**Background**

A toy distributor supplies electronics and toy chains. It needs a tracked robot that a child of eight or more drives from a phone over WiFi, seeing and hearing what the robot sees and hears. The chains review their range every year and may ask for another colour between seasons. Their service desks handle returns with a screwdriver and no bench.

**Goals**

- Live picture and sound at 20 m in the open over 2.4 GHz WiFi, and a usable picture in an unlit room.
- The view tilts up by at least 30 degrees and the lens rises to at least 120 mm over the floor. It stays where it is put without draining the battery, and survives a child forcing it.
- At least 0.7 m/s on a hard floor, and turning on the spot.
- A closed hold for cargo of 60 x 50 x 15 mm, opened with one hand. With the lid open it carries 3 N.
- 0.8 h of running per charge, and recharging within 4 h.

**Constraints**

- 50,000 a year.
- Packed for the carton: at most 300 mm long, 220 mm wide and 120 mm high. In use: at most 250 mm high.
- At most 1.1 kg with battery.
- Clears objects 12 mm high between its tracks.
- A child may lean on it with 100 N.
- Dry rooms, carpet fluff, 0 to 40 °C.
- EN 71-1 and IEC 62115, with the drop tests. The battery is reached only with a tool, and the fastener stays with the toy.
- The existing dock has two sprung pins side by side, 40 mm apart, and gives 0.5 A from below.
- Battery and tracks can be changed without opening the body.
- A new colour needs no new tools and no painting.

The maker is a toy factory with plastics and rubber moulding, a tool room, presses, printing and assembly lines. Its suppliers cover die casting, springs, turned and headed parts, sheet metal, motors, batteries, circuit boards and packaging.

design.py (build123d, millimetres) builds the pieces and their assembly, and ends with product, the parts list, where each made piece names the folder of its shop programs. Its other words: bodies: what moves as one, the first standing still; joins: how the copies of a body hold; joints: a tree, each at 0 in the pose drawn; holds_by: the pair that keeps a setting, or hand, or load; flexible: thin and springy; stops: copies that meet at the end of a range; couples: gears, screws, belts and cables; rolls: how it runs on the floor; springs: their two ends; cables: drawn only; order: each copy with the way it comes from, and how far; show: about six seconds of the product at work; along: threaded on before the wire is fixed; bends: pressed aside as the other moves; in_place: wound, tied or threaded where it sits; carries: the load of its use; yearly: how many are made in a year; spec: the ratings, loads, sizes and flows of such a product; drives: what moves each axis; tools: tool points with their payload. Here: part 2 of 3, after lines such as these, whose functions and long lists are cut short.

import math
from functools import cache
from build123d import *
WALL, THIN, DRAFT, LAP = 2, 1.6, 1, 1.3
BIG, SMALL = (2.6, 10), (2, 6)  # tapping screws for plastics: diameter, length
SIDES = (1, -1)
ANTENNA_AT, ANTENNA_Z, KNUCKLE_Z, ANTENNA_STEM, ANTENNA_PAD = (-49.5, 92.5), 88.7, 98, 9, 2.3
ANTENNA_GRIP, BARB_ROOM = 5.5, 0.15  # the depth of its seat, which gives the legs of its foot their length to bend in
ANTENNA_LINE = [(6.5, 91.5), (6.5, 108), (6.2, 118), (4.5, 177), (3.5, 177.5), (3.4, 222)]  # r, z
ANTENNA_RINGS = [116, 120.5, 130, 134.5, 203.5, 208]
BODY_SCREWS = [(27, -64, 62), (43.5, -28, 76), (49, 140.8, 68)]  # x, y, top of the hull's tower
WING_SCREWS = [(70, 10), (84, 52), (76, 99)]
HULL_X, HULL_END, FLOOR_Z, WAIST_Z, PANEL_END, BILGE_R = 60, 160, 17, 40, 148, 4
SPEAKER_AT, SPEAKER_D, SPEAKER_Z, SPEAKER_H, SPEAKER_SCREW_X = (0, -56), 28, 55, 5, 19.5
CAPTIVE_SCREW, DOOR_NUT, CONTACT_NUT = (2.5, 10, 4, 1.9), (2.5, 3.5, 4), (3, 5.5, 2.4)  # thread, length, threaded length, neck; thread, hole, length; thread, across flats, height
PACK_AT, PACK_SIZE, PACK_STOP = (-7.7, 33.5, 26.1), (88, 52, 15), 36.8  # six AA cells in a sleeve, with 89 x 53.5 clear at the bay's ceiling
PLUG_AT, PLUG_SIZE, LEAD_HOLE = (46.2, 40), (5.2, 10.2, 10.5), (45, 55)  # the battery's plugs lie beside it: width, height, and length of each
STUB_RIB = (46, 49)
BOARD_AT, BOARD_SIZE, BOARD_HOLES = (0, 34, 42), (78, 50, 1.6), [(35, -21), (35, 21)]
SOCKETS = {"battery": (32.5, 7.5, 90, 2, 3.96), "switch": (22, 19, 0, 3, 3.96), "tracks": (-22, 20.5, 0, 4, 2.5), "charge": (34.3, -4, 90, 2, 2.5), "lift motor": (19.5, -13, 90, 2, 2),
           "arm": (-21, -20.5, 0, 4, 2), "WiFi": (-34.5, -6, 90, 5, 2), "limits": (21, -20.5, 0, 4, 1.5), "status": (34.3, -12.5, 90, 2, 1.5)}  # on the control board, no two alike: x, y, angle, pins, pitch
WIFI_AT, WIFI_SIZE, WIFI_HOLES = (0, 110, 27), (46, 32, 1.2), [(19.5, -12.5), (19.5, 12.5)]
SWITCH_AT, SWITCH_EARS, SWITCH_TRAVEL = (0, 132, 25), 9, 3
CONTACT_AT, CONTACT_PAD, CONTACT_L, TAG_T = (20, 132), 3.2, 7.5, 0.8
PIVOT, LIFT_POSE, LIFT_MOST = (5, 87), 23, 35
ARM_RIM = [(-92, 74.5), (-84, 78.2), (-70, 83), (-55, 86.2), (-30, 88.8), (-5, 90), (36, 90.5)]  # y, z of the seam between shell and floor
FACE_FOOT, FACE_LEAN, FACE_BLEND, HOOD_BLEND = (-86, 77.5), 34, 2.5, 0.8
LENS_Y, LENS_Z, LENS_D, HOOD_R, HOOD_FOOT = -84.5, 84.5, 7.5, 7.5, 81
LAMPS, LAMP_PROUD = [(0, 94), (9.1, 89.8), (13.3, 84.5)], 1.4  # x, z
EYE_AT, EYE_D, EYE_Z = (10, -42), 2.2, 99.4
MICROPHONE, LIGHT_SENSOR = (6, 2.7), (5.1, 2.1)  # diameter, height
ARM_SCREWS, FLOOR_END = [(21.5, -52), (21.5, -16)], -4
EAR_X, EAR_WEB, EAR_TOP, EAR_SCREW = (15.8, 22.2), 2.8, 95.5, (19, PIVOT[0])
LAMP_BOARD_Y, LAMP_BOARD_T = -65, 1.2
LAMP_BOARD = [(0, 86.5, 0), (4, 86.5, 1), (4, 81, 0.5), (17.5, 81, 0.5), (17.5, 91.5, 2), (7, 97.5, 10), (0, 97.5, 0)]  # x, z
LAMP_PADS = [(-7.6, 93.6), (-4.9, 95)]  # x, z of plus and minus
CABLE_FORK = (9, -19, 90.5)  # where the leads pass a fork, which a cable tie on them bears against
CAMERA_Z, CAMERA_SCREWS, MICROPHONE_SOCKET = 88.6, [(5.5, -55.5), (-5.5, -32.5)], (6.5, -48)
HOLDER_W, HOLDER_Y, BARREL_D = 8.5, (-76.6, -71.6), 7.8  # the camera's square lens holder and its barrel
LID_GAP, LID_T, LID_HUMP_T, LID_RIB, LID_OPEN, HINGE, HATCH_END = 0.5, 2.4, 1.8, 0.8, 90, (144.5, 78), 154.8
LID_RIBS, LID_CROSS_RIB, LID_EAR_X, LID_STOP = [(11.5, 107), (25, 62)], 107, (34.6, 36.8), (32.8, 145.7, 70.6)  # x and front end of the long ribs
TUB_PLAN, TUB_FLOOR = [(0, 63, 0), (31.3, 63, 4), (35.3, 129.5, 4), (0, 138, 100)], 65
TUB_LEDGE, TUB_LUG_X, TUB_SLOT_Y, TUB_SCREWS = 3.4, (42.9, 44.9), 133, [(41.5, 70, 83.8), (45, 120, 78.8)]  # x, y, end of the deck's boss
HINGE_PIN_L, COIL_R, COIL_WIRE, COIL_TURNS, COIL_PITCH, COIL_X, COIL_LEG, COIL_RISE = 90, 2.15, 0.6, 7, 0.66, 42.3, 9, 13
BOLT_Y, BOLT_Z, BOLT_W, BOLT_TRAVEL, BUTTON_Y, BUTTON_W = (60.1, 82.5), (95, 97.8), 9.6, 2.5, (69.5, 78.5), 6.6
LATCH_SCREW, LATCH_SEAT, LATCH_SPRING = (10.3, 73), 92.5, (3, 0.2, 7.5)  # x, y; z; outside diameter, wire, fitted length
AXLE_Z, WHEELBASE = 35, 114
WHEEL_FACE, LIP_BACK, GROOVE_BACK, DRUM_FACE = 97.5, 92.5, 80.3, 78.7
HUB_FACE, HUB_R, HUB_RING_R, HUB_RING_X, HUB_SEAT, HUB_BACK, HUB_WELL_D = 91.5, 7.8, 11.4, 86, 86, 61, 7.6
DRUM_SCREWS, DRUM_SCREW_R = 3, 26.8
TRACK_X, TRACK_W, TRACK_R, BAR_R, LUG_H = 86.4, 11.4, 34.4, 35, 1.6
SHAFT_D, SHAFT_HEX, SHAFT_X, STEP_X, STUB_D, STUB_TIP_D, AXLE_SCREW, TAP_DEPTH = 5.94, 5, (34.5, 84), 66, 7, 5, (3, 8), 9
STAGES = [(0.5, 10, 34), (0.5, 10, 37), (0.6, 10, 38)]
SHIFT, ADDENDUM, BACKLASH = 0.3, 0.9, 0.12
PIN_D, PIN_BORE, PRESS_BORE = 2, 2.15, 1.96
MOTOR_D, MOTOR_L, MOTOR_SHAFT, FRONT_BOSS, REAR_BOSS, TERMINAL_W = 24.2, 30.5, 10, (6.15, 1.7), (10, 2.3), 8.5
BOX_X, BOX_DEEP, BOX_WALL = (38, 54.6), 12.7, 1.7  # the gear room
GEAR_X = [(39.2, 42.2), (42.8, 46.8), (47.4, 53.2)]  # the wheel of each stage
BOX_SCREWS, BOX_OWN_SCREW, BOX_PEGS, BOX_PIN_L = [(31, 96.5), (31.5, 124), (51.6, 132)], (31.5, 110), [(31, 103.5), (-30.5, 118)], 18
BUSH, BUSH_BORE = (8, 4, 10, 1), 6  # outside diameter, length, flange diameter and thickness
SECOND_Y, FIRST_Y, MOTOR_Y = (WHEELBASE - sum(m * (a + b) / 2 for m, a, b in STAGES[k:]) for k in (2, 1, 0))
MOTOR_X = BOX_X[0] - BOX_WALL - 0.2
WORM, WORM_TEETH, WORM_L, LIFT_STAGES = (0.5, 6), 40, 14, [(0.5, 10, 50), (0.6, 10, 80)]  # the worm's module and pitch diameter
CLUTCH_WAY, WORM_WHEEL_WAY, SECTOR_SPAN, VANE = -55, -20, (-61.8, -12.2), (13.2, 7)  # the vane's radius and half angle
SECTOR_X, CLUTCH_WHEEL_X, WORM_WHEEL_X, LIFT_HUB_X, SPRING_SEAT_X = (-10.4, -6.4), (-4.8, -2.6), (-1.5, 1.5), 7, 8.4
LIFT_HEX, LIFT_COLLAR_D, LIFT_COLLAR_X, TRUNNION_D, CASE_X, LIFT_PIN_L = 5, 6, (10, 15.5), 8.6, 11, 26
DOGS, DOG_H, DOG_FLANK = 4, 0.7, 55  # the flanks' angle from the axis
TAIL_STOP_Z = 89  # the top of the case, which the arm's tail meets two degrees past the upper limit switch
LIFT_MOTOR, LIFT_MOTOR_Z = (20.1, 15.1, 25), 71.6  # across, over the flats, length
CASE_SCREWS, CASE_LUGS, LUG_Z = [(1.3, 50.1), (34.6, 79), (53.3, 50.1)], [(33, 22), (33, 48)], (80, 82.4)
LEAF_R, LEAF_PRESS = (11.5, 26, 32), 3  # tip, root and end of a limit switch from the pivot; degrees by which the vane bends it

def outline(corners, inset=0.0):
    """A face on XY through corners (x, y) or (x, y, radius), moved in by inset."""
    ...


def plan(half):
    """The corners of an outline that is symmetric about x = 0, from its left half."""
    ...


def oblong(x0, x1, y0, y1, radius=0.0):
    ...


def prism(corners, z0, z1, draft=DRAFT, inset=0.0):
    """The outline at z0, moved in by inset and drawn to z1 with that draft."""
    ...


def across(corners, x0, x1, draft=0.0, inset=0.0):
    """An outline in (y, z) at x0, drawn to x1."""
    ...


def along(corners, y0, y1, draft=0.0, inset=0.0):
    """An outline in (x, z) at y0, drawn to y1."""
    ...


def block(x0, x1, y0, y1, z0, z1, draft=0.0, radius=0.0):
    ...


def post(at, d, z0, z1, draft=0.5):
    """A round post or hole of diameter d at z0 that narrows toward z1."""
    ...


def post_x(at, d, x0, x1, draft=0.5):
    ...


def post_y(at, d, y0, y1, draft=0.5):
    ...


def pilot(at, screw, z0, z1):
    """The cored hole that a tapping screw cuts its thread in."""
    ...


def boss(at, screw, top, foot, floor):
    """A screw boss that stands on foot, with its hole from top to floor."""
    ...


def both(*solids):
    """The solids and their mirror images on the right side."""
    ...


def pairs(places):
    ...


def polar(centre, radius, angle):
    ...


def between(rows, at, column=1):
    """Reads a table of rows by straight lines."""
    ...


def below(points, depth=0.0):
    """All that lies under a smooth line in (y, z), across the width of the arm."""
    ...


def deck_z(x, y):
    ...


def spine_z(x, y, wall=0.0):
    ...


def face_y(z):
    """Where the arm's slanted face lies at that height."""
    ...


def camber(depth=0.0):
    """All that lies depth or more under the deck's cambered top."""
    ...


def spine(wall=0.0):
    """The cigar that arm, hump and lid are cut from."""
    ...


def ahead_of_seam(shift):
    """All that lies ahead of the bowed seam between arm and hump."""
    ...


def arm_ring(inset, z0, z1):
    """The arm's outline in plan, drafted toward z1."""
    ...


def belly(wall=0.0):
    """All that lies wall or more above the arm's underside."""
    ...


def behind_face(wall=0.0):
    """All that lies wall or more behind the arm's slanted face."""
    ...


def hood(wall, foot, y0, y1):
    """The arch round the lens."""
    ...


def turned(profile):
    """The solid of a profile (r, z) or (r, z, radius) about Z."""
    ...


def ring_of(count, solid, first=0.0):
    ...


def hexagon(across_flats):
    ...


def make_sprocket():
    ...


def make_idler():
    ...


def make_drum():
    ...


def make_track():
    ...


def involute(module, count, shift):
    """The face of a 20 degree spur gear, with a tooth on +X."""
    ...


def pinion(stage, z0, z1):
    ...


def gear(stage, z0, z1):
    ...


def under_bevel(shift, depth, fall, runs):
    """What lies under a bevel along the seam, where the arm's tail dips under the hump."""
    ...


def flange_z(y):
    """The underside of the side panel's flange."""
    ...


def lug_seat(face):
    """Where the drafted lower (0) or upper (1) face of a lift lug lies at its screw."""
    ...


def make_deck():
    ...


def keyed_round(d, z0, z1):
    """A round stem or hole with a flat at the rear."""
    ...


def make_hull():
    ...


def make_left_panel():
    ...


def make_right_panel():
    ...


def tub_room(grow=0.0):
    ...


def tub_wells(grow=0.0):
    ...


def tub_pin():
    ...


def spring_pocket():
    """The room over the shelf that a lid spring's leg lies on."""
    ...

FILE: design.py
def make_tub():  # a moulding of its own, screwed under the hatch
    (hy, hz), (lug0, lug1) = HINGE, TUB_LUG_X
    guard = (BOLT_Y[0] - 1.7, BOLT_Y[0] - 0.2)
    ledge = [(0, guard[0]), (8.2, guard[0]), (10, guard[1]), (37, guard[1]), (46.5, 65, 3), (46.5, 75, 3), (40.5, 82, 3), (41.5, 109, 3), (50, 115, 3), (50, 125, 3), (lug1 + 0.3, 131, 2), (lug1 + 0.3, hy + 3.6),
             (lug0 - 0.2, hy + 3.6), (lug0 - 0.2, TUB_SLOT_Y), (LID_EAR_X[0] - 0.6, TUB_SLOT_Y, 2), (LID_EAR_X[0] - 0.6, hy - 1.5, 2), (1.5, hy - 1.5, 1.5), (1.5, hy - 5), (0, hy - 5)]
    with BuildPart() as tub:
        add(prism(plan(ledge), 70, 100, 0) - camber(TUB_LEDGE + THIN))
        add([tub_room(1.8), *tub_wells(THIN)])
        # Outer lugs for the hinge pin, shelves for the springs, and inner lugs whose feet stop the open lid
        shelf = hz - COIL_R - COIL_WIRE / 2
        add(both(block(lug0 - 0.05, lug1 + 0.05, TUB_SLOT_Y - 1.8, hy + 3.4, 86, shelf - THIN, 0.5), block(LID_STOP[0], lug0 + 1, TUB_SLOT_Y - 1.9, TUB_SLOT_Y - 0.1, 86, shelf - THIN, 0.5)))
        add(both(block(38.2, lug0 + 1, TUB_SLOT_Y - 1, hy - 4.5, shelf - THIN, shelf)))
        x, y, z = LID_STOP
        stop = across([(126, 90), (126, TUB_FLOOR), (y - 0.05, TUB_FLOOR + 2), (y, z), (hy + 2.9, hz - 1), (hy + 2.9, hz + 2.9, 2.8), (hy - 2, hz + 2.9), (hy - 2, 90)], x - 2, x + 2)
        add(both(stop & block(x - 1.3, x + 1.15, 120, 150, 86, 60, 0.5)))
        add(camber(TUB_LEDGE), mode=Mode.INTERSECT)
        add(both(block(lug0 + 0.05, lug1 - 0.05, hy - 3.5, hy + 3.3, hz + 1.1, 86, 0.5) & camber(WALL + 0.2)))
        add(block(-8, 8, *guard, deck_z(0, guard[1]) - TUB_LEDGE - 0.5, BOLT_Z[1] + 0.2, 0.5, 0.5))  # shuts the bolt's notch from behind
        add([tub_room(), *tub_wells(), *both(tub_pin(), spring_pocket())], mode=Mode.SUBTRACT)
        add([post((x, y), SMALL[0] + 0.3, z - 3, z + 1, 0) for x, y, z in pairs(TUB_SCREWS)], mode=Mode.SUBTRACT)
    return tub.part


def coil_sweep():
    """Degrees that a lid spring's wire runs round its pin."""
    return 360 * COIL_TURNS + 180 - COIL_RISE


def lid_spring(hand):
    """A torsion spring about Z: one leg lies on the tub's shelf, the other bears under the lid."""
    coil = Edge.make_helix(COIL_PITCH, COIL_PITCH * coil_sweep() / 360, COIL_R, lefthand=hand < 0).rotate(Axis.Z, -90 * hand)
    start, end = (Vector((coil % k).X, (coil % k).Y).normalized() for k in (0, 1))
    with BuildPart() as spring:
        with BuildLine() as path:
            Line(coil @ 0 - start * COIL_LEG, coil @ 0)
            add(coil)
            Line(coil @ 1, coil @ 1 + end * COIL_LEG)
        with BuildSketch(Plane(coil @ 0 - start * COIL_LEG, z_dir=start)):
            Circle(COIL_WIRE / 2)
        sweep(path=path.wire(), is_frenet=True)
    return spring.part


def make_left_spring():
    return lid_spring(-1)


def make_right_spring():
    return lid_spring(1)


def coil_spring(d, wire, length):  # the room that its coils take
    with BuildPart() as spring:
        with BuildSketch():
            Circle(d / 2)
            Circle(d / 2 - wire, mode=Mode.SUBTRACT)
        extrude(amount=length)
    return spring.part


def make_latch_spring():
    return coil_spring(*LATCH_SPRING)


def arm_seat(y):
    """Where a boss of the arm's shell meets its floor."""
    return between(ARM_RIM, y) - 0.8


def lamp_bores():
    return [post_y((x, z), 5.1, -100, face_y(z) + 5.6, 0) for x, z in pairs(LAMPS)]


def lens_bore():
    return post_y((0, LENS_Z), LENS_D, -100, LENS_Y + 2.2, 0)


@cache
def arm_body(wall=0.0):
    with BuildPart() as body:
        add(spine(wall))
        add(arm_ring(wall + 0.05, 68, 115), mode=Mode.INTERSECT)
        add(behind_face(wall), mode=Mode.INTERSECT)
        arch = hood(wall, HOOD_FOOT if not wall else 72, LENS_Y + wall, -68 + wall)
        if not wall:
            fillet(body.edges().filter_by(lambda e: e.center().Y < LAMP_BOARD_Y).sort_by(Axis.Z)[-1], FACE_BLEND)
            arch = arch.fillet(HOOD_BLEND, arch.faces().sort_by(Axis.Y)[0].edges().sort_by(Axis.Z)[1:])
        add(arch & spine(wall + 0.5))
    return body.part


def lens_channel():
    return block(-LENS_D / 2 + 0.1, LENS_D / 2 - 0.1, -100, LENS_Y + 0.4, 70, LENS_Z)


def make_arm_shell():
    with BuildPart() as shell:
        add(arm_body())
        add(arm_body(THIN), mode=Mode.SUBTRACT)
        add(block(-5, 5, LENS_Y + 0.7, LENS_Y + 1.5, HOOD_FOOT - 0.5, 75, 1))
        add(ahead_of_seam(-0.9), mode=Mode.INTERSECT)
        add([below(ARM_RIM), *both(prism([(24.5, 13.4), (28.5, 4.6), (31, 4.6), (31, 13.4)], 80, 105, 0))], mode=Mode.SUBTRACT)
        tail = (ahead_of_seam(0) - ahead_of_seam(-6)) & block(-28.3, 28.3, 0, 30, 91, 115)
        add(tail - under_bevel(-0.9, 0.6, 0.3, (-8, 3)), mode=Mode.SUBTRACT)
        # The face: lens hole with the channel under it, and five lamp holes
        add([lens_bore(), *lamp_bores(), lens_channel()], mode=Mode.SUBTRACT)
        # Two ribs hold the lens holder down in its pocket
        add(both(block(HOLDER_W / 2 - 1.1, HOLDER_W / 2 + 0.15, HOLDER_Y[0] + 0.2, HOLDER_Y[1] - 0.4, 100, LENS_Z + HOLDER_W / 2, 0.5) & arm_body(THIN / 2)))
        # Sockets for microphone and light sensor under their holes
        for at, (d, height) in zip(pairs([EYE_AT]), (MICROPHONE, LIGHT_SENSOR)):
            add(post(at, d + 2.6, 105, EYE_Z - height, 1) & spine(0.8))
            add([post(at, d + 0.2, EYE_Z - 3, EYE_Z, 0), post(at, EYE_D, EYE_Z - 1, 110, 0)], mode=Mode.SUBTRACT)
        add([boss((x, y), SMALL, arm_seat(y), 105, spine_z(x + math.copysign(1, x), y, THIN)) & spine(0.8) for x, y in pairs(ARM_SCREWS)])
    return shell.part


def arm_wells(grow=0.0):
    return [post((x, y), 4.2 + 2 * grow, arm_seat(y) - THIN + grow, 70, -1) for x, y in pairs(ARM_SCREWS)]


def ear_seat():
    """The upper half of the lift shaft's hexagon, which the left ear is screwed down on; its open flanks lead the shaft in."""
    (py, pz), corner, flat = PIVOT, LIFT_HEX / math.sqrt(3), LIFT_HEX / 2
    return across([(py - 1.5 * corner, pz - flat), (py + 1.5 * corner, pz - flat), (py + corner / 2, pz + flat), (py - corner / 2, pz + flat)], EAR_X[0] - 1, EAR_X[1] + 1)


def make_arm_floor():
    (py, pz), inner = PIVOT, belly(THIN / 2)
    with BuildPart() as floor:
        add(belly())
        add(arm_ring(0.15, 68, 115), mode=Mode.INTERSECT)
        add(below(ARM_RIM), mode=Mode.INTERSECT)
        add(belly(THIN) & arm_ring(THIN + 0.15, 68, 115), mode=Mode.SUBTRACT)
        add(block(-40, 40, FLOOR_END, 40, 60, 100), mode=Mode.SUBTRACT)
        # Ears on the lift shaft, each a saddle with a screw boss on a web
        web = across([(py - 22, pz - 2), (py - 4.4, pz - 2), (py - 3.1, pz + 0.3), (py - 2, pz + 0.3), (py - 2, pz + 7), (py - 4.5, pz + 7)], 10, 25)
        add(both(web & block(EAR_X[0], EAR_X[0] + EAR_WEB, -30, 30, pz - 2, 100, 0.5), block(*EAR_X, py - 4.6, py + 4.6, pz + 0.3, pz + 4.2, 1), post(EAR_SCREW, 5.8, pz + 4, EAR_TOP)))
        add(both(ear_seat(), pilot(EAR_SCREW, BIG, pz, EAR_TOP)), mode=Mode.SUBTRACT)
        # Pocket of the lens holder, with two rails to lie on, a saddle for the barrel and a slot for the flexible lead
        (y0, y1), half = HOLDER_Y, HOLDER_W / 2
        pocket = block(-half - 1.4, half + 1.4, y0 - 1.35, y1 + 1.35, 72, LENS_Z + 2, 0.5) - block(1.1 - half, half - 1.1, y0 - 0.02, y1 + 0.02, 72, LENS_Z, -0.1)
        pocket = pocket.cut(block(-half - 0.03, half + 0.03, y0 - 0.03, y1 + 0.03, LENS_Z - half, 90, -0.5), block(1.1 - half, half - 1.1, y1 - 1, y1 + 3, LENS_Z - 2, 90, -0.5),
                            along(oblong(-BARREL_D / 2 - 0.1, BARREL_D / 2 + 0.1, LENS_Z - BARREL_D / 2 - 0.1, 100, BARREL_D / 2), y0 - 3, y0 + 1))
        add(pocket & inner)
        # Screw wells, bosses of the video board, slots for the lamp board, and forks for the leads
        add([s & inner for s in arm_wells(THIN)])
        add([*arm_wells(), *(post(at, SMALL[0] + 0.3, 70, 95, 0) for at in pairs(ARM_SCREWS))], mode=Mode.SUBTRACT)
        add([boss((x, y), SMALL, CAMERA_Z, 74, CAMERA_Z - 5.6) & inner for x, y in CAMERA_SCREWS])
        slot = block(14.5, 16.1, LAMP_BOARD_Y - 2, LAMP_BOARD_Y + LAMP_BOARD_T + 2, 75, 83.3, 0.5) - block(10, 20, LAMP_BOARD_Y - 0.05, LAMP_BOARD_Y + LAMP_BOARD_T + 0.05, LAMP_BOARD[2][1], 90)
        x, y, z = CABLE_FORK
        fork = block(x - 2.6, x + 2.6, y - 0.8, y + 0.8, 78, z + 3.3, 0.5) - block(x - 1.2, x + 1.2, y - 2, y + 2, z - 1.2, z + 4, -0.5)
        add(both(slot & inner, fork & inner))
    return floor.part


def make_lamp_board():
    with BuildPart() as board:
        with BuildSketch():
            add(outline(plan([(x, z - LENS_Z, r) for x, z, r in LAMP_BOARD])))
            with Locations(*[(x + side * 1.27, z - LENS_Z) for x, z in pairs(LAMPS) for side in SIDES], *[(-x, z - LENS_Z) for x, z in LAMP_PADS]):
                Circle(0.45, mode=Mode.SUBTRACT)
        extrude(amount=LAMP_BOARD_T)
    return board.part


def socket_pins(name):
    """Where the pins of a socket stand on the control board."""
    x, y, angle, count, pitch = SOCKETS[name]
    return [polar((x, y), (k - (count - 1) / 2) * pitch, angle) for k in range(count)]


def make_control_board():
    with BuildPart() as board:
        with BuildSketch():
            RectangleRounded(*BOARD_SIZE[:2], 2)
            with Locations(*pairs(BOARD_HOLES)):
                Circle(1.1, mode=Mode.SUBTRACT)
            # The pegs of the two power sockets
            with Locations(*(Location(socket_pins(name)[0], SOCKETS[name][2]) * Pos(-1.5, 3.4) for name in ("battery", "switch"))):
                Circle(1.45 / 2, mode=Mode.SUBTRACT)
        extrude(amount=BOARD_SIZE[2])
    return board.part



def running_bore(z0, z1):
    """A gear's bore on its pin, cored from both ends."""
    return post((0, 0), PIN_BORE - 0.05, (z0 + z1) / 2, z0, -0.5) + post((0, 0), PIN_BORE - 0.05, (z0 + z1) / 2, z1, -0.5)


def make_pinion():
    with BuildPart() as p:
        add(pinion(STAGES[0], BOX_X[0] + 0.4, GEAR_X[0][1] + 0.6))
        add(post((0, 0), PRESS_BORE, BOX_X[0], GEAR_X[1][1], 0), mode=Mode.SUBTRACT)
    return p.part


def make_first_gear():
    start, end = GEAR_X[0][0], GEAR_X[2][1] + 0.2
    with BuildPart() as p:
        add([gear(STAGES[0], *GEAR_X[0]), pinion(STAGES[1], GEAR_X[0][1], GEAR_X[1][1] + 0.4), post((0, 0), 3.9, GEAR_X[1][1], end, 1)])
        add(running_bore(start, end), mode=Mode.SUBTRACT)
    return p.part


def make_second_gear():
    start, end = GEAR_X[0][0], GEAR_X[2][1] + 0.2
    with BuildPart() as p:
        add([post((0, 0), 5.2, GEAR_X[1][0], start), gear(STAGES[1], GEAR_X[1][0], GEAR_X[1][1] - 0.5), pinion(STAGES[2], GEAR_X[1][1] - 0.5, end)])
        add(running_bore(start, end), mode=Mode.SUBTRACT)
    return p.part


def make_output_gear():
    z0, z1, start = GEAR_X[2][0], GEAR_X[2][1] + 0.2, GEAR_X[0][0]
    with BuildPart() as p:
        add([gear(STAGES[2], z0, z1), post((0, 0), 9, z1, start)])
        add([turned([(4.6, face), (8.8, face), (8.6, face + way * 1.9), (4.8, face + way * 1.9)]) for face, way in ((z0, 1), (z1, -1))], mode=Mode.SUBTRACT)
        add(turned([(0, start), (SHAFT_D / 2 + 0.15, start), (SHAFT_D / 2 + 0.05, z0), (SHAFT_D / 2 - 0.05, z0 + 0.5), (SHAFT_D / 2 - 0.05, z1), (0, z1)]), mode=Mode.SUBTRACT)
    return p.part


def tapped_end(end):
    """The M3 hole for a wheel screw."""
    d, length = AXLE_SCREW[0], TAP_DEPTH
    return turned([(0, end), (d / 2, end), (d / 2, end - length), (1.25, end - length), (1.25, end - length - 1.5), (0, end - length - 2.25)])


def make_drive_shaft():
    start, end = SHAFT_X
    with BuildPart() as shaft:
        add(turned([(0, start), (SHAFT_D / 2 - 0.4, start), (SHAFT_D / 2, start + 0.4), (SHAFT_D / 2, STEP_X - 0.3), (2.5, STEP_X), (0, STEP_X)]))
        add(prism(hexagon(SHAFT_HEX), STEP_X - 1, end, 0) & turned([(0, start), (3, start), (3, end - 0.5), (2.45, end), (0, end)]))
        add(tapped_end(end), mode=Mode.SUBTRACT)
    return shaft.part


def stub_profile():
    head, end = STUB_RIB[0] - 0.05, HUB_SEAT + 0.2
    return [(0, head - 2), (4.3, head - 2), (4.7, head - 1.6), (4.7, head), (STUB_D / 2, head), (STUB_D / 2, STEP_X - 0.3), (STUB_D / 2 - 0.3, STEP_X), (STUB_TIP_D / 2, STEP_X),
            (STUB_TIP_D / 2, end - 0.3), (STUB_TIP_D / 2 - 0.3, end), (0, end)]


def make_stub_axle():
    with BuildPart() as axle:
        add(turned(stub_profile()))
        add(tapped_end(HUB_SEAT + 0.2), mode=Mode.SUBTRACT)
    return axle.part


def gearbox_plan():
    """The outline of the gear and motor rooms."""
    return plan([(BOX_X[1], MOTOR_Y - BOX_DEEP + 0.1, 1), (BOX_X[1], WHEELBASE + BOX_DEEP + 0.1, 1), (BOX_X[0], WHEELBASE + BOX_DEEP + 0.1, 1), (BOX_X[0], MOTOR_Y + BOX_DEEP - 0.1, 2.5)])


def half_seat(y, d, x0, x1):
    """A half-round seat in the gearbox's joint face, with a lead-in on both edges."""
    mouth = d / 2 + 0.35
    return post_x((y, AXLE_Z), d, x0, x1, 0) + across([(y - mouth, AXLE_Z), (y, AXLE_Z - mouth), (y + mouth, AXLE_Z)], x0, x1)

def make_gearbox_half():
    """Turned over, the same piece is the cover: its pegs meet its holes, and its screw boss its screw hole."""
    floor, (inner, outer) = AXLE_Z - BOX_DEEP, BOX_X
    back = MOTOR_X - MOTOR_L
    with BuildPart() as half:
        add(prism(gearbox_plan(), AXLE_Z, floor - BOX_WALL, 0.6, -BOX_WALL))
        add(both(block(26.5, inner - 1, MOTOR_Y + BOX_DEEP + 0.5, WHEELBASE + BOX_DEEP + 1, AXLE_Z - WALL, AXLE_Z, 0, 1)))
        # Collars that find the hull's front bosses, and the boss of the screw that keeps the box shut
        add([post(at, 8.2, AXLE_Z - WALL, AXLE_Z - WALL - 2, 2) - post(at, 5.8, AXLE_Z - WALL, AXLE_Z - WALL - 2, -8) for at in pairs(BOX_SCREWS[:1])])
        add(post(BOX_OWN_SCREW, 4.5, AXLE_Z - WALL, AXLE_Z - 5))
        # Braced ears behind the outer bushes take the wheels' load
        (x, y), wall = BOX_SCREWS[-1], WHEELBASE + BOX_DEEP + 1
        brace = across([(wall, AXLE_Z - 1), (y + 3.2, AXLE_Z - 1), (y + 3.2, AXLE_Z - WALL), (wall, AXLE_Z - 10)], x - 6, x + 6)
        add(both(block(x - 4.6, x + 4.6, wall, y + 3.2, AXLE_Z - WALL, AXLE_Z), *(brace & block(x + side * 3.95 - 0.65, x + side * 3.95 + 0.65, 120, 140, AXLE_Z - WALL, floor, 0.5) for side in SIDES)))
        add(prism(gearbox_plan(), AXLE_Z, floor, 0.6), mode=Mode.SUBTRACT)
        # Bulkheads for the motors, and pads for the gear pins
        walls = [(MOTOR_X + 0.15, inner + 0.1), (back - 2, back - 0.15)]
        add(both(*(block(*x, MOTOR_Y - BOX_DEEP - 0.6, MOTOR_Y + BOX_DEEP + 0.6, floor - 0.2, AXLE_Z, 0.5) for x in walls)))
        add(both(*(block(*x, y - 2.4, y + 2.4, floor - 0.2, AXLE_Z, 0.5) for x in ((inner - 1, inner + 0.8), (outer - 1.1, outer + 1)) for y in (FIRST_Y, SECOND_Y))))
        # Seats of pins, bushes and motor bosses; windows that key the motors' terminal blocks
        middle = (inner + outer) / 2
        add(both(*(half_seat(y, PIN_D + 0.02, middle - BOX_PIN_L / 2 - 0.1, middle + BOX_PIN_L / 2 + 0.1) for y in (FIRST_Y, SECOND_Y)),
                 half_seat(WHEELBASE, BUSH[0], SHAFT_X[0] - 0.5, 60), post_x((WHEELBASE, AXLE_Z), BUSH[2] + 0.2, inner, outer, 0),
                 half_seat(MOTOR_Y, FRONT_BOSS[0] + 0.03, MOTOR_X - 1, inner + 2), half_seat(MOTOR_Y, REAR_BOSS[0] + 0.03, back - 3, back + 1),
                 block(back, back + 6, MOTOR_Y - TERMINAL_W / 2 - 0.1, MOTOR_Y + TERMINAL_W / 2 + 0.1, floor - 3, floor + 0.1)), mode=Mode.SUBTRACT)
        add([post(at, 2.4, AXLE_Z, AXLE_Z + 1.7, 3) for at in BOX_PEGS])
        add([post(at, BIG[0] + 0.3, AXLE_Z - 3, AXLE_Z + 1, 0) for at in pairs(BOX_SCREWS)] + [post((-x, y), 2.48, AXLE_Z - 3, AXLE_Z + 1, 0) for x, y in BOX_PEGS], mode=Mode.SUBTRACT)
        add([pilot(BOX_OWN_SCREW, SMALL, AXLE_Z, AXLE_Z - 6), post((-BOX_OWN_SCREW[0], BOX_OWN_SCREW[1]), SMALL[0] + 0.3, AXLE_Z - 3, AXLE_Z + 1, 0)], mode=Mode.SUBTRACT)
    return half.part


def centre_distance(stage):
    return stage[0] * (stage[1] + stage[2]) / 2


CLUTCH_AT = polar(PIVOT, centre_distance(LIFT_STAGES[1]), CLUTCH_WAY)
WORM_WHEEL_AT = polar(CLUTCH_AT, centre_distance(LIFT_STAGES[0]), WORM_WHEEL_WAY)
WORM_Y, WORM_TOP, WORM_LEAD = WORM_WHEEL_AT[0] + (WORM[0] * WORM_TEETH + WORM[1]) / 2, LIFT_MOTOR_Z - 2, math.pi * WORM[0]
VANE_WAY = sum(SECTOR_SPAN) / 2
LEAF_WAYS = [VANE_WAY + VANE[1] - LEAF_PRESS, VANE_WAY - LIFT_MOST - VANE[1] + LEAF_PRESS]


def make_worm():
    """Single start, right-handed; its top is at z = 0, and the groove starts on +X at its lower end."""
    module, pitch_d = WORM
    tip, root, flank = pitch_d / 2 + 0.9 * module, pitch_d / 2 - 1.2 * module, math.tan(math.radians(20))
    half = lambda r: (WORM_LEAD + BACKLASH) / 4 + (r - pitch_d / 2) * flank
    section = Plane.XZ * outline([(root, -half(root)), (tip + 0.1, -half(tip + 0.1)), (tip + 0.1, half(tip + 0.1)), (root, half(root))])
    groove = Solid.sweep(section, Wire([Edge.make_helix(WORM_LEAD, WORM_LEAD, pitch_d / 2)]), is_frenet=True)
    with BuildPart() as worm:
        add(Rot(0, 0, 45) * turned([(0, -WORM_L), (tip, -WORM_L), (tip, -4), (root - 0.2, -3.4), (root - 0.2, 0), (0, 0)]))
        for k in range(-1, 8):
            add(Pos(0, 0, k * WORM_LEAD - WORM_L) * groove, mode=Mode.SUBTRACT)
        add([post((0, 0), 2.2, 0, -3, 1), post((0, 0), PRESS_BORE, -3, -9, 0)], mode=Mode.SUBTRACT)
    return worm.part


def make_worm_wheel():
    with BuildPart() as p:
        with BuildSketch(Plane.XY.offset(WORM_WHEEL_X[0])):
            add(involute(WORM[0], WORM_TEETH, 0))
        extrude(amount=WORM_WHEEL_X[1] - WORM_WHEEL_X[0])
        add([pinion(LIFT_STAGES[0], CLUTCH_WHEEL_X[0] - 0.4, WORM_WHEEL_X[0]), post((0, 0), 3.9, CLUTCH_WHEEL_X[0], -LIFT_HUB_X), post((0, 0), 5.2, WORM_WHEEL_X[1], LIFT_HUB_X)])
        add(running_bore(-LIFT_HUB_X, LIFT_HUB_X), mode=Mode.SUBTRACT)
    return p.part


def dogs(grow=0.0):
    """The V teeth by which the clutch wheel drives its pinion, until they ride over."""
    root, tip = CLUTCH_WHEEL_X[0] - 0.1, CLUTCH_WHEEL_X[0] + DOG_H
    foot = 0.3 + (tip - root) * math.tan(math.radians(DOG_FLANK))
    return ring_of(DOGS, across([(-foot, root), (foot, root), (0.3, tip), (-0.3, tip)], 3 - 4 * grow, 5.2 + 4 * grow, inset=-grow))


def make_clutch_pinion():
    start, face = SECTOR_X[0] - 0.4, CLUTCH_WHEEL_X[0]
    with BuildPart() as p:
        add([pinion(LIFT_STAGES[1], start, face - 1.2), post((0, 0), 11, face - 1.2, face, 0), *dogs()])
        add(running_bore(start, face), mode=Mode.SUBTRACT)
    return p.part


def make_clutch_wheel():
    with BuildPart() as p:
        add([gear(LIFT_STAGES[0], *CLUTCH_WHEEL_X), post((0, 0), 4.5, CLUTCH_WHEEL_X[1], 2)])
        add([running_bore(CLUTCH_WHEEL_X[0], 2), *dogs(0.03)], mode=Mode.SUBTRACT)
    return p.part


def make_clutch_spring():
    return coil_spring(6, 0.6, SPRING_SEAT_X - CLUTCH_WHEEL_X[1])


def make_sector():
    """The lift's last wheel, on two hollow trunnions, with the vane that works the limit switches."""
    (z0, z1), (a0, a1), hub, end = SECTOR_X, SECTOR_SPAN, CASE_X - 0.15, EAR_X[0] - 0.15
    fan = lambda reach: [(0, 0), polar((0, 0), reach, a0), polar((0, 0), 1.2 * reach, VANE_WAY), polar((0, 0), reach, a1)]
    with BuildPart() as p:
        add((Rot(0, 0, CLUTCH_WAY) * gear(LIFT_STAGES[1], z0, z1)) & prism(fan(30), z0 - 1, z1 + 1, 0))
        add(prism([polar((0, 0), r, a) for r, a in ((14.8, a0 + 8), (20, a0 + 6), (20.8, VANE_WAY), (20, a1 - 6), (14.8, a1 - 8))], z0, z0 + 2, 0), mode=Mode.SUBTRACT)
        add([turned([(0, -hub), (5.15, -hub), (5.2, z1), (5, hub), (0, hub)]), *(post((0, 0), TRUNNION_D, side * hub, side * end) for side in SIDES)])
        add(prism([polar((0, 0), r, VANE_WAY + side * (VANE[1] + 20 / r / 2)) for r, side in ((4, -1), (VANE[0], -1), (VANE[0], 1), (4, 1))], z1 - 1, 6.5, 0.5))
        # The shaft is pressed in at both ends: its collar on the left, and its hexagon under the teeth
        socket, collar, shoulder = hexagon(LIFT_HEX - 0.08), LIFT_COLLAR_D / 2 - 0.045, LIFT_COLLAR_X[0]
        add([prism(socket, z0, -end, -0.5), prism(socket, z0, z1, 0), prism(socket, z1, shoulder, -0.5),
             turned([(0, shoulder), (collar, shoulder), (collar + 0.05, end - 0.4), (collar + 0.35, end), (0, end)])], mode=Mode.SUBTRACT)
    return p.part


def lift_shaft_profile():
    """Over the corners of its two hexagons, and the collar between them."""
    (start, end), tip, corner, r = LIFT_COLLAR_X, EAR_X[1], LIFT_HEX / math.sqrt(3), LIFT_COLLAR_D / 2
    return [(0, -tip), (2.3, -tip), (corner, 0.5 - tip), (corner, start), (r, start + 0.2), (r, end - 0.2), (corner, end), (corner, tip - 0.5), (2.3, tip), (0, tip)]


def make_lift_shaft():
    tip, (start, end) = EAR_X[1], LIFT_COLLAR_X
    with BuildPart() as shaft:
        with BuildSketch():
            RegularPolygon(LIFT_HEX / 2, 6, major_radius=False)
        extrude(amount=tip, both=True)
        add(turned([(0, -tip), (2.3, -tip), (3, 0.6 - tip), (3, tip - 0.6), (2.3, tip), (0, tip)]), mode=Mode.INTERSECT)
        add(turned([(0, start), *lift_shaft_profile()[3:7], (0, end)]))
        add([post_y((0, side * EAR_SCREW[0]), BIG[0] + 0.2, -4, 4, 0) for side in SIDES], mode=Mode.SUBTRACT)
    return shaft.part


def case_plan():
    """The room in the lift case, in (y, z)."""
    py, pz = PIVOT
    front, rear, top = WORM_Y - LIFT_MOTOR[1] / 2 - 0.25, WORM_Y + LIFT_MOTOR[1] / 2 + 0.25, LIFT_MOTOR_Z + LIFT_MOTOR[2] + 0.2
    return [(py - 5.8, pz + 5.8, 5), (py - 5.8, 48, 3), (rear, 48, 3), (rear, top, 0.6), (front, top, 0.6), (front, TAIL_STOP_Z - THIN, 2), (py + 8, TAIL_STOP_Z - THIN, 2), (py + 5, pz + 5.8, 5)]


def case_wells(grow=0.0):
    return [post_x(at, 4.2 + 2 * grow, THIN - grow, CASE_X + THIN + 1 - grow, -0.5) for at in CASE_SCREWS]


def lift_case():
    """What both halves of the lift case share, on the left side."""
    outside, motor = CASE_X + THIN, (0, WORM_Y)
    with BuildPart() as case:
        add(across(case_plan(), 0, outside, inset=-THIN, draft=0.7))
        add(across(case_plan(), 0, CASE_X, 0.7), mode=Mode.SUBTRACT)
        # Bulkhead and seats of the motor, and the window for its terminals
        add(across(oblong(WORM_Y - 7.2, WORM_Y + 8.4, LIFT_MOTOR_Z - 1.6, LIFT_MOTOR_Z - 0.02), CASE_X + 0.5, 0, 0.5))
        add([post(motor, FRONT_BOSS[0] + 0.03, LIFT_MOTOR_Z - 3, LIFT_MOTOR_Z + 1, 0), post(motor, REAR_BOSS[0] + 0.03, LIFT_MOTOR_Z + LIFT_MOTOR[2], 105, 0),
             across(oblong(WORM_Y + 7, WORM_Y + 12, LIFT_MOTOR_Z + 19.5, LIFT_MOTOR_Z + LIFT_MOTOR[2] + 0.1), 0, 7.5, 1)], mode=Mode.SUBTRACT)
        # Bosses of the pins, and the trunnion's bearing
        add([post_x(at, 5, outside - 0.5, LIFT_PIN_L / 2 + 1.2) for at in (CLUTCH_AT, WORM_WHEEL_AT)] + [post_x(WORM_WHEEL_AT, 5, CASE_X + 0.5, LIFT_HUB_X + 0.4)])
        add(post_x(PIVOT, TRUNNION_D + 3.4, outside - 0.5, EAR_X[0] - 0.4))
        add(post_x(PIVOT, TRUNNION_D + 0.15, CASE_X - 0.1, EAR_X[0]), mode=Mode.SUBTRACT)
        # Lugs, slotted for the deck's screws and braced
        for x, y in CASE_LUGS:
            add(across(oblong(y - 5.2, y + 5.2, *LUG_Z), CASE_X, x + 3.5, 0.5) - block(0, outside - 0.5, 0, 60, 70, 90))
            brace = along([(outside - 0.5, LUG_Z[1] - 1), (x + 2, LUG_Z[1] - 1), (x + 2, LUG_Z[1]), (outside - 0.5, LUG_Z[1] + 3.4)], y - 6, y + 6)
            add([brace & across(oblong(y + side * 4.1 - 0.9, y + side * 4.1 + 0.9, 70, 90), CASE_X, x + 4, 0.5) for side in SIDES])
            add(prism([(x - 1.45, y - 1.4, 1.3), (x + 5, y - 1.5), (x + 5, y + 1.5), (x - 1.45, y + 1.4, 1.3)], 70, 90, 0), mode=Mode.SUBTRACT)
    return case.part


def pin_holes(side):
    return [post_x(at, PIN_D + 0.1, side * 6, side * (LIFT_PIN_L / 2 + 0.1), 0.6) for at in (CLUTCH_AT, WORM_WHEEL_AT)]


def make_left_case():
    _, root, end = LEAF_R
    with BuildPart() as case:
        add(lift_case())
        add([s & across(case_plan(), 0, CASE_X + 1, 0.7, -1) for s in case_wells(1.4)])
        add(post_x(CLUTCH_AT, 7, CASE_X + 0.5, SPRING_SEAT_X))
        # Sockets of the limit switches, with a slot for their pins
        for way in LEAF_WAYS:
            place = Plane.YZ.location * Pos(*PIVOT) * Rot(0, 0, way)
            add(place * block(root - 1.2, end + 1.2, -3.4, 3.4, CASE_X + 0.5, CASE_X - 3, 1))
            add([place * block(root - 0.06, end + 0.06, -2.26, 2.26, 5, CASE_X), place * block(root + 1, end - 1, -0.8, 0.8, 5, 14)], mode=Mode.SUBTRACT)
        add([*case_wells(), *pin_holes(1), *(post_x(at, SMALL[0] + 0.3, -1, 3, 0) for at in CASE_SCREWS)], mode=Mode.SUBTRACT)
    return case.part


def make_right_case():
    with BuildPart() as case:
        add(mirror(lift_case(), Plane.YZ, mode=Mode.PRIVATE))
        add([Plane.YZ * boss(at, SMALL, 0, -CASE_X - 0.5, -CASE_X) for at in CASE_SCREWS])
        add(post_x(CLUTCH_AT, 4, -CASE_X - 0.5, SECTOR_X[0] - 0.4))
        add(pin_holes(-1), mode=Mode.SUBTRACT)
    return case.part


def contact_profile(thread=CONTACT_NUT[0]):
    """A head, a knurled shank with a shoulder for the ring terminal, and an M3 thread."""
    shoulder, blank = CONTACT_PAD + 0.02, 1.34
    return [(0, -1), (3.3, -1), (3.7, -0.6), (3.7, 0), (2, 0), (2, shoulder), (blank, shoulder), (blank, shoulder + 0.5), (thread / 2, shoulder + 0.6), (thread / 2, CONTACT_L - 0.3), (1.2, CONTACT_L), (0, CONTACT_L)]


def make_contact():
    with BuildPart() as contact:
        add(turned(contact_profile()))
    return contact.part


# Bought parts

def cross_recess(top, width):
    return [Rot(0, 0, a) * along([(-width / 2, top + 0.1), (width / 2, top + 0.1), (width / 6, top - width / 2), (-width / 6, top - width / 2)], -width / 9, width / 9) for a in (0, 90)]


def tapping_screw(d, length):
    with BuildPart() as screw:
        add(turned([(0, -length), (0.1 * d, -length), (d / 2, 0.8 * d - length), (d / 2, 0), (0.95 * d, 0), (0.95 * d, 0.83 * d, 0.4 * d), (0, 0.83 * d)]))
        add(cross_recess(0.83 * d, d), mode=Mode.SUBTRACT)
    return screw.part


def make_big_screw():
    return tapping_screw(*BIG)


def make_small_screw():
    return tapping_screw(*SMALL)


def make_axle_screw():
    d, length = AXLE_SCREW
    with BuildPart() as screw:
        add(turned([(0, -length), (d / 2 - 0.35, -length), (d / 2, 0.35 - length), (d / 2, 0), (2.8, 0), (2.8, 2.4, 1.3), (0, 2.4)]))
        add(cross_recess(2.4, d), mode=Mode.SUBTRACT)
    return screw.part


def make_door_screw():
    d, length, thread, neck = CAPTIVE_SCREW
    with BuildPart() as screw:
        add(turned([(0, -length), (d / 2 - 0.3, -length), (d / 2, 0.3 - length), (d / 2, thread - length), (neck / 2, thread - length), (neck / 2, 0), (d, 0), (d, 2.1, 1.1), (0, 2.1)]))
        add(cross_recess(2.1, d), mode=Mode.SUBTRACT)
    return screw.part


def nut(d, flats, height):
    with BuildPart() as p:
        with BuildSketch():
            RegularPolygon(flats / 2, 6, major_radius=False)
        extrude(amount=height)
        add(turned([(d / 2, 0), (flats / 2, 0), (0.6 * flats, 0.06 * flats), (0.6 * flats, height - 0.06 * flats), (flats / 2, height), (d / 2, height)]), mode=Mode.INTERSECT)
    return p.part


def make_door_nut():  # its knurl is left plain
    d, hole, length = DOOR_NUT
    with BuildPart() as insert:
        add(turned([(d / 2, -length), (hole / 2, -length), (hole / 2, 0), (d / 2, 0)]))
    return insert.part


def make_ring_terminal():
    """Its crimp barrel lies along +Y."""
    with BuildPart() as tag:
        add([tube(5.6, 3.2, TAG_T), block(-1.2, 1.2, 2, 6, 0, TAG_T), post_y((0, 1.3), 2.6, 5, 10, 0)])
        add(post_y((0, 1.3), 1.1, 5, 10, 0), mode=Mode.SUBTRACT)
    return tag.part


def tube(outside, bore, length):
    with BuildPart() as p:
        with BuildSketch():
            Circle(outside / 2)
            Circle(bore / 2, mode=Mode.SUBTRACT)
        extrude(amount=length)
    return p.part


def make_washer():
    return tube(7, 3.2, 0.5)


def dowel(length):  # the hinge pin's knurl is left plain
    with BuildPart() as pin:
        Cylinder(PIN_D / 2, length, align=(Align.CENTER, Align.CENTER, Align.MIN))
        chamfer(pin.edges().filter_by(GeomType.CIRCLE), 0.2)
    return pin.part


def make_bush():
    d, length, flange_d, flange = BUSH
    with BuildPart() as bush:
        add(turned([(BUSH_BORE / 2, -flange), (flange_d / 2, -flange), (flange_d / 2, 0), (d / 2, 0), (d / 2, length - flange), (BUSH_BORE / 2, length - flange)]))
    return bush.part


def motor_can(d, flats, length):
    """A brushed motor's can and end bell, front face at z = 0, its terminals and their capacitor on +Y."""
    with BuildPart() as can:
        add(turned([(0, -length - REAR_BOSS[1]), (REAR_BOSS[0] / 2, -length - REAR_BOSS[1]), (REAR_BOSS[0] / 2, -length), (d / 2, -length), (d / 2, 0, 1), (FRONT_BOSS[0] / 2, 0),
                    (FRONT_BOSS[0] / 2, FRONT_BOSS[1]), (0, FRONT_BOSS[1])]))
        if flats < d:
            add(block(-d, d, -flats / 2, flats / 2, -50, 5), mode=Mode.INTERSECT)
        add(block(-TERMINAL_W / 2, TERMINAL_W / 2, flats / 2 - 2, flats / 2 + 1.4, 0.1 - length, 5 - length))
        add([block(x - 0.2, x + 0.2, flats / 2, flats / 2 + 3, 1.5 - length, 3.5 - length) for x in (-3.6, 3.6)])
        add([post((0, flats / 2 + 2.25), 1.5, 1 - length, 4 - length, 0), block(-3.6, 3.6, flats / 2 + 2.05, flats / 2 + 2.45, 2.3 - length, 2.7 - length)])
        add([post((0, 0), flats - 5, 3 - length, -2, 0), post((0, 0), 2.06, -50, 5, 0)], mode=Mode.SUBTRACT)
    return can.part


def motor_rotor(flats, length):  # the knurl on its shaft is left plain
    with BuildPart() as rotor:
        add([post((0, 0), 2, -length - REAR_BOSS[1] - 0.3, MOTOR_SHAFT, 0), post((0, 0), flats - 5.8, 9 - length, -4, 0), post((0, 0), 4, 3.2 - length, -2.2, 0)])
    return rotor.part


def make_track_motor():
    return motor_can(MOTOR_D, MOTOR_D, MOTOR_L)


def make_track_rotor():
    return motor_rotor(MOTOR_D, MOTOR_L)


def make_lift_motor():
    return motor_can(*LIFT_MOTOR)


def make_lift_rotor():
    return motor_rotor(*LIFT_MOTOR[1:])


def make_limit_switch():
    """Its leaf points along -X, toward the pivot at the origin."""
    tip, root, end = LEAF_R
    with BuildPart() as switch:
        add([block(root, end, -2.2, 2.2, 2.5, CASE_X), block(tip, root + 1, -0.1, 0.1, 3, 6)])
        add([block(x - 0.4, x + 0.4, -0.2, 0.2, CASE_X, CASE_X + 4) for x in (root + 1.8, end - 1.8)])
    return switch.part


def make_battery():
    length, width, height = PACK_SIZE
    with BuildPart() as pack:
        with BuildSketch(Plane.XZ):
            SlotOverall(length, height)
        extrude(amount=width / 2, both=True)
    return pack.part


def make_foam_pad():
    with BuildPart() as pad:
        Box(70, 30, 2, align=(Align.CENTER, Align.CENTER, Align.MAX))
    return pad.part


def make_speaker_pad():
    with BuildPart() as pad:
        Box(14, 6, 1.5, align=(Align.CENTER, Align.CENTER, Align.MAX))
    return pad.part


def make_cable_tie():
    """Drawn tight round its leads, which run along Z, and cut short."""
    with BuildPart() as tie:
        add([tube(4.8, 2.8, 2.5), block(-2.2, 2.2, 1.8, 5.4, 0, 3.8)])
    return tie.part


def keyed_shell(inset, y0, y1):
    """The section of the battery's plugs, which go together one way only."""
    width, height, _ = PLUG_SIZE
    return along([(-width / 2, 0), (width / 2, 0), (width / 2, height, 2.4), (-width / 2, height, 2.4)], y0, y1, inset=inset)


def make_battery_socket():
    """The tank's half; its mouth lies at y = 0."""
    with BuildPart() as socket:
        add(keyed_shell(0, -PLUG_SIZE[2], 0))
        add(keyed_shell(0.6, -6, 0), mode=Mode.SUBTRACT)
    return socket.part


def make_battery_plug():
    with BuildPart() as plug:
        add([keyed_shell(0, 0, PLUG_SIZE[2]), keyed_shell(0.58, -5.8, 0)])
    return plug.part


def make_power_switch():
    """Its ears bear on z = 0, and its knob points down."""
    with BuildPart() as switch:
        with BuildSketch():
            RectangleRounded(2 * SWITCH_EARS + 4.4, 6.8, 1)
            with GridLocations(2 * SWITCH_EARS, 0, 2, 1):
                Circle(1.1, mode=Mode.SUBTRACT)
        extrude(amount=0.6)
        add([block(-6.4, 6.4, -3.4, 3.4, 0.6, 6), *(block(x - 1, x + 1, -0.4, 0.4, 6, 9) for x in (-4.7, 0, 4.7))])
        add([block(-1.5 - SWITCH_TRAVEL / 2, 1.5 + SWITCH_TRAVEL / 2, -1.55, 1.55, -1, 2), block(-4.5, 4.5, -2.3, 2.3, 0.6, 3.1)], mode=Mode.SUBTRACT)
    return switch.part


def make_switch_knob():
    with BuildPart() as knob:
        add([block(-1.5, 1.5, -1.5, 1.5, -9.5, 1), block(-2.8, 2.8, -2.25, 2.25, 0.65, 3.05)])
    return knob.part


def make_wifi_module():
    with BuildPart() as module:
        with BuildSketch():
            RectangleRounded(*WIFI_SIZE[:2], 1.5)
            with Locations(*pairs(WIFI_HOLES)):
                Circle(1.1, mode=Mode.SUBTRACT)
        extrude(amount=WIFI_SIZE[2])
        # Screen, sockets for control, camera, speaker and antenna, and the reset button underneath
        add([block(-12, 12, -5, 14, 1, 4), block(-15, -5, -14.5, -10, 1, 6), block(-2, 6, -14.5, -11, 1, 6), block(9, 14, -14.5, -11, 1, 6), post((-18, 0), 2.2, 1, 3, 0)])
        add([block(-3, 3, -3, 3, -3.5, 0.5), post((0, 0), 3.4, -3, -7.4, 0)])
    return module.part


def make_camera():
    """Lens, holder and sensor on a flexible lead, and the video board; drawn in its place in the folded arm."""
    with BuildPart() as camera:
        half, (mx, my) = HOLDER_W / 2, MICROPHONE_SOCKET
        add([post_y((0, LENS_Z), BARREL_D, LENS_Y + 2, HOLDER_Y[0] + 0.5, 0), block(-half, half, *HOLDER_Y, LENS_Z - half, LENS_Z + half)])
        add(Plane((0, LENS_Y + 2, LENS_Z), z_dir=(0, 1, 0)) * Solid.make_cone(2.6, 1.2, 0.8), mode=Mode.SUBTRACT)
        add(across([(-72, 83), (-62, 83), (-58.5, CAMERA_Z), (-58.5, CAMERA_Z + 0.5), (-62.2, 83.3), (-72, 83.3)], -3, 3))
        add([block(-8.5, 8.5, -59, -29, CAMERA_Z, CAMERA_Z + 1, 0, 1), block(-4, 4, -50, -42, CAMERA_Z, CAMERA_Z + 2.2), block(-1, 7, -34, -29.5, CAMERA_Z, CAMERA_Z + 4.4),
             block(mx - 1.6, mx + 1.6, my - 2.2, my + 2.2, CAMERA_Z, CAMERA_Z + 4.4)])
        add([post(at, 2.2, 80, 90, 0) for at in CAMERA_SCREWS], mode=Mode.SUBTRACT)
    return camera.part


def lamp_foot(z):
    """The y of the flange of a lamp at that height."""
    return face_y(z) - LAMP_PROUD + 8.6


def led(d, height, lead):
    with BuildPart() as lamp:
        add(turned([(0, 0), (d / 2 + 0.4, 0), (d / 2 + 0.4, 1), (d / 2, 1), (d / 2, height, d / 2 - 0.15), (0, height)]))
        add([block(x - 0.25, x + 0.25, -0.25, 0.25, -lead, 0.5) for x in (-1.27, 1.27)])
    return lamp.part


def make_lamp(row):
    return led(5, 8.6, LAMP_BOARD_Y + LAMP_BOARD_T + 1 - lamp_foot(LAMPS[row][1]))


def make_status_lamp():
    return led(3, 5.2, 4)


def capsule(d, height):
    """A microphone or photoresistor with its face at z = 0."""
    with BuildPart() as p:
        add([post((0, 0), d, -height, 0, 0), *(post((x, 0), 0.5, -5, -2, 0) for x in (-1, 1))])
        add(post((0, 0), d - 1.5, -0.2, 1, 0), mode=Mode.SUBTRACT)
    return p.part


def make_speaker():
    with BuildPart() as speaker:
        r = SPEAKER_D / 2
        add(turned([(r - 1.5, 0), (r, 0), (r, 1.8), (7.5, 3), (7.5, SPEAKER_H), (0, SPEAKER_H), (0, 1.2), (5, 1.8), (r - 1.5, 0.6)]))
        add(block(-3, 3, r - 5, r - 1.5, 1.8, 3))
    return speaker.part


def make_antenna_foot():
    """Flange, knuckle and a slit stem whose two barbs snap under the deck; the deck's seat is z = 0."""
    knuckle, r = KNUCKLE_Z - ANTENNA_Z, ANTENNA_STEM / 2
    barb, end = -ANTENNA_GRIP - BARB_ROOM, -ANTENNA_GRIP - 4
    with BuildPart() as foot:
        add([turned([(0, 0), (7, 0), (7, 1.2, 0.5), (6.4, 1.2), (6.4, 2.5), (0, 2.5)]), keyed_round(ANTENNA_STEM, end, 1)])
        add(turned([(0, barb), (r + 0.55, barb), (r - 0.2, barb - 3), (0, barb - 3)]) & block(-7, 7, -1.5, 1.5, end, 0))
        add(across([(-4, 2), (4, 2), (4, knuckle + 4, 3.9), (-4, knuckle + 4, 3.9)], -3.5, 3.5))
        add(post_x((0, knuckle), 3, -5.6, 5.6, 0))
        add([post((0, 0), ANTENNA_STEM - 2.2, end, 0, 0), *(block(-7, 7, y - 0.4, y + 0.4, end, 0) for y in (-1.9, 1.9)), block(-2, 2, -5, -2, 2.5, 15)], mode=Mode.SUBTRACT)
    return foot.part


def make_antenna():
    knuckle, (tip_r, tip_z) = KNUCKLE_Z - ANTENNA_Z, ANTENNA_LINE[-1]
    line = [(z - ANTENNA_Z, r) for r, z in ANTENNA_LINE]
    with BuildPart() as rod:
        add(turned([(0, line[0][0]), *((r, z) for z, r in line[:-1]), (tip_r, tip_z - ANTENNA_Z, tip_r - 0.3), (0, tip_z - ANTENNA_Z)]))
        for z in (z - ANTENNA_Z for z in ANTENNA_RINGS):
            add(turned([(between(line, z) - 0.25, z - 0.25), (8, z - 0.25), (8, z + 0.25), (between(line, z) - 0.25, z + 0.25)]), mode=Mode.SUBTRACT)
        # The fork
        add(block(-8, 8, -8, 8, 0, knuckle) - post_x((0, knuckle), 13.1, -9, 9, 0), mode=Mode.SUBTRACT)
        add([across([(-9, 0), (4.2, 0), (4.2, knuckle + 4.2, 4.1), (-9, knuckle + 4.2)], -3.52, 3.52), post_x((0, knuckle), 3.06, -9, 9, 0)], mode=Mode.SUBTRACT)
    return rod.part


# Places

SIDEWAYS, UPWARD = Plane.YZ.location, Rot(180, 0, 0)
FLANKS = [Location(), Pos(0, 0, 2 * AXLE_Z) * Rot(0, 180, 0)]  # left, and turned over to the right
ARM = Pos(0, *PIVOT) * Rot(-LIFT_POSE, 0, 0) * Pos(0, -PIVOT[0], -PIVOT[1])
SPROCKET_TURN, IDLER_TURN = 20, 15


def on_x(at, angle=0.0, x=0.0):
    """Lays Z along +x through the point (y, z)."""
    return SIDEWAYS * Pos(*at, x) * Rot(0, 0, angle)


def meshed(way, angle, teeth, mate):
    """The angle of a gear of mate teeth that lies along way from a gear at that angle."""
    return way + 180 + (way - angle) * teeth / mate + 180 / mate


SECOND_TURN = meshed(180, SPROCKET_TURN, *STAGES[2][:0:-1])
FIRST_TURN = meshed(180, SECOND_TURN, *STAGES[1][:0:-1])
PINION_TURN = meshed(180, FIRST_TURN, *STAGES[0][:0:-1])
CLUTCH_TURN = meshed(CLUTCH_WAY, CLUTCH_WAY - LIFT_POSE, *LIFT_STAGES[1][:0:-1])
WORM_WHEEL_TURN = meshed(WORM_WHEEL_WAY, CLUTCH_TURN, *LIFT_STAGES[0][:0:-1])
WORM_TURN = 270 - WORM_TEETH * WORM_WHEEL_TURN - 360 * (WORM_WHEEL_AT[1] - WORM_TOP + WORM_L) / WORM_LEAD
REAR = [flank * on_x((WHEELBASE, AXLE_Z), SPROCKET_TURN) for flank in FLANKS]
FRONT = [flank * on_x((0, AXLE_Z), IDLER_TURN) for flank in FLANKS]
MOTORS = [flank * on_x((MOTOR_Y, AXLE_Z), 180 * k, MOTOR_X) for k, flank in enumerate(FLANKS)]
LIFT_MOTOR_AT = Pos(0, WORM_Y, LIFT_MOTOR_Z) * Rot(0, 180, 0)
WHEEL_SEATS = [place * Pos(0, 0, HUB_SEAT) for place in REAR] + [place * Pos(0, 0, HUB_SEAT + 0.2) for place in FRONT]
LAMP_PLACES = [[ARM * Pos(x, lamp_foot(z), z) * Rot(90, 0, 0) for x, z in pairs([lamp])] for lamp in LAMPS]
BOARD_TOP, TAG_Z = BOARD_AT[2] + BOARD_SIZE[2], FLOOR_Z + CONTACT_PAD + 0.02

if __name__ == "__main__":
    big, small, drum, track, half, bush, motor, rotor = make_big_screw(), make_small_screw(), make_drum(), make_track(), make_gearbox_half(), make_bush(), make_track_motor(), make_track_rotor()
    assembly = Compound(children=[
        Location() * make_hull(),  # Hull-1
        Location() * make_deck(),  # Deck-1
        Location() * make_left_panel(),  # Left panel-1
        Location() * make_right_panel(),  # Right panel-1
        *[Pos(x, y, z - WALL) * UPWARD * big for x, y, z in pairs(BODY_SCREWS)],  # Body screw
        *[Pos(x, y, flange_z(y)) * UPWARD * small for x, y in pairs(WING_SCREWS)],  # Wing screw
        # Running gear
        *[place * make_sprocket() for place in REAR],  # Sprocket
        *[place * make_idler() for place in FRONT],  # Idler
        *[place * drum for place in REAR + FRONT],  # Drum
        *[place * at * UPWARD * small for place in REAR + FRONT for at in PolarLocations(DRUM_SCREW_R, DRUM_SCREWS).locations for at in [Pos(0, 0, DRUM_FACE) * at]],  # Drum screw
        *[flank * on_x((WHEELBASE / 2, AXLE_Z), 0, TRACK_X) * track for flank in FLANKS],  # Track
        *[place * make_stub_axle() for place in FRONT],  # Stub axle
        *[place * make_washer() for place in WHEEL_SEATS],  # Wheel washer
        *[place * Pos(0, 0, 0.5) * make_axle_screw() for place in WHEEL_SEATS],  # Wheel screw, patch lock
        # Track drives
        *[flank * half for flank in FLANKS],  # Gearbox half
        *[Pos(x, y, AXLE_Z + WALL) * big for x, y in pairs(BOX_SCREWS)],  # Gearbox screw
        *[flank * Pos(*BOX_OWN_SCREW, AXLE_Z + WALL) * small for flank in FLANKS],  # Closing screw
        *[place * motor for place in MOTORS],  # Track motor
        *[place * rotor for place in MOTORS],  # Track motor rotor
        *[flank * on_x((MOTOR_Y, AXLE_Z), PINION_TURN) * make_pinion() for flank in FLANKS],  # Motor pinion
        *[flank * on_x((FIRST_Y, AXLE_Z), FIRST_TURN) * make_first_gear() for flank in FLANKS],  # First gear
        *[flank * on_x((SECOND_Y, AXLE_Z), SECOND_TURN) * make_second_gear() for flank in FLANKS],  # Second gear
        *[flank * on_x((y, AXLE_Z), 0, (sum(BOX_X) - BOX_PIN_L) / 2) * dowel(BOX_PIN_L) for y in (FIRST_Y, SECOND_Y) for flank in FLANKS],  # Gear pin
        *[place * make_output_gear() for place in REAR],  # Output gear
        *[place * make_drive_shaft() for place in REAR],  # Drive shaft
        *[place * seat * bush for seat in (Pos(0, 0, BOX_X[0]) * UPWARD, Pos(0, 0, BOX_X[1])) for place in REAR],  # Bush
        # Camera arm
        ARM * make_arm_shell(),  # Arm shell-1
        ARM * make_arm_floor(),  # Arm floor-1
        *[ARM * Pos(x, y, arm_seat(y) - THIN) * UPWARD * small for x, y in pairs(ARM_SCREWS)],  # Arm screw
        ARM * make_camera(),  # Camera-1
        *[ARM * Pos(x, y, CAMERA_Z + 1) * small for x, y in CAMERA_SCREWS],  # Camera screw
        ARM * Plane((0, LAMP_BOARD_Y, LENS_Z), x_dir=(-1, 0, 0), z_dir=(0, 1, 0)).location * make_lamp_board(),  # Lamp board-1
        *[place * make_lamp(0) for place in LAMP_PLACES[0]],  # Top lamp
        *[place * make_lamp(1) for place in LAMP_PLACES[1]],  # Middle lamp
        *[place * make_lamp(2) for place in LAMP_PLACES[2]],  # Low lamp
        ARM * Pos(*EYE_AT, EYE_Z) * capsule(*MICROPHONE),  # Microphone-1
        ARM * Pos(-EYE_AT[0], EYE_AT[1], EYE_Z) * capsule(*LIGHT_SENSOR),  # Light sensor-1
        *[ARM * Pos(x, y - 0.8, z) * Rot(90, 0, 0) * make_cable_tie() for x, y, z in pairs([CABLE_FORK])],  # Cable tie
        # Camera lift
        Location() * make_left_case(),  # Left lift case-1
        Location() * make_right_case(),  # Right lift case-1
        *[on_x(at, 0, THIN) * small for at in CASE_SCREWS],  # Case screw
        *[Pos(x, y, lug_seat(0)) * UPWARD * big for x, y in pairs(CASE_LUGS)],  # Lug screw
        on_x(PIVOT, -LIFT_POSE) * make_sector(),  # Sector gear-1
        on_x(PIVOT, -LIFT_POSE) * make_lift_shaft(),  # Lift shaft-1
        *[ARM * Pos(*at, PIVOT[1] - LIFT_HEX / 2) * UPWARD * big for at in pairs([EAR_SCREW])],  # Ear screw
        on_x(CLUTCH_AT, CLUTCH_TURN) * make_clutch_pinion(),  # Clutch pinion-1
        on_x(CLUTCH_AT, CLUTCH_TURN) * make_clutch_wheel(),  # Clutch gear-1
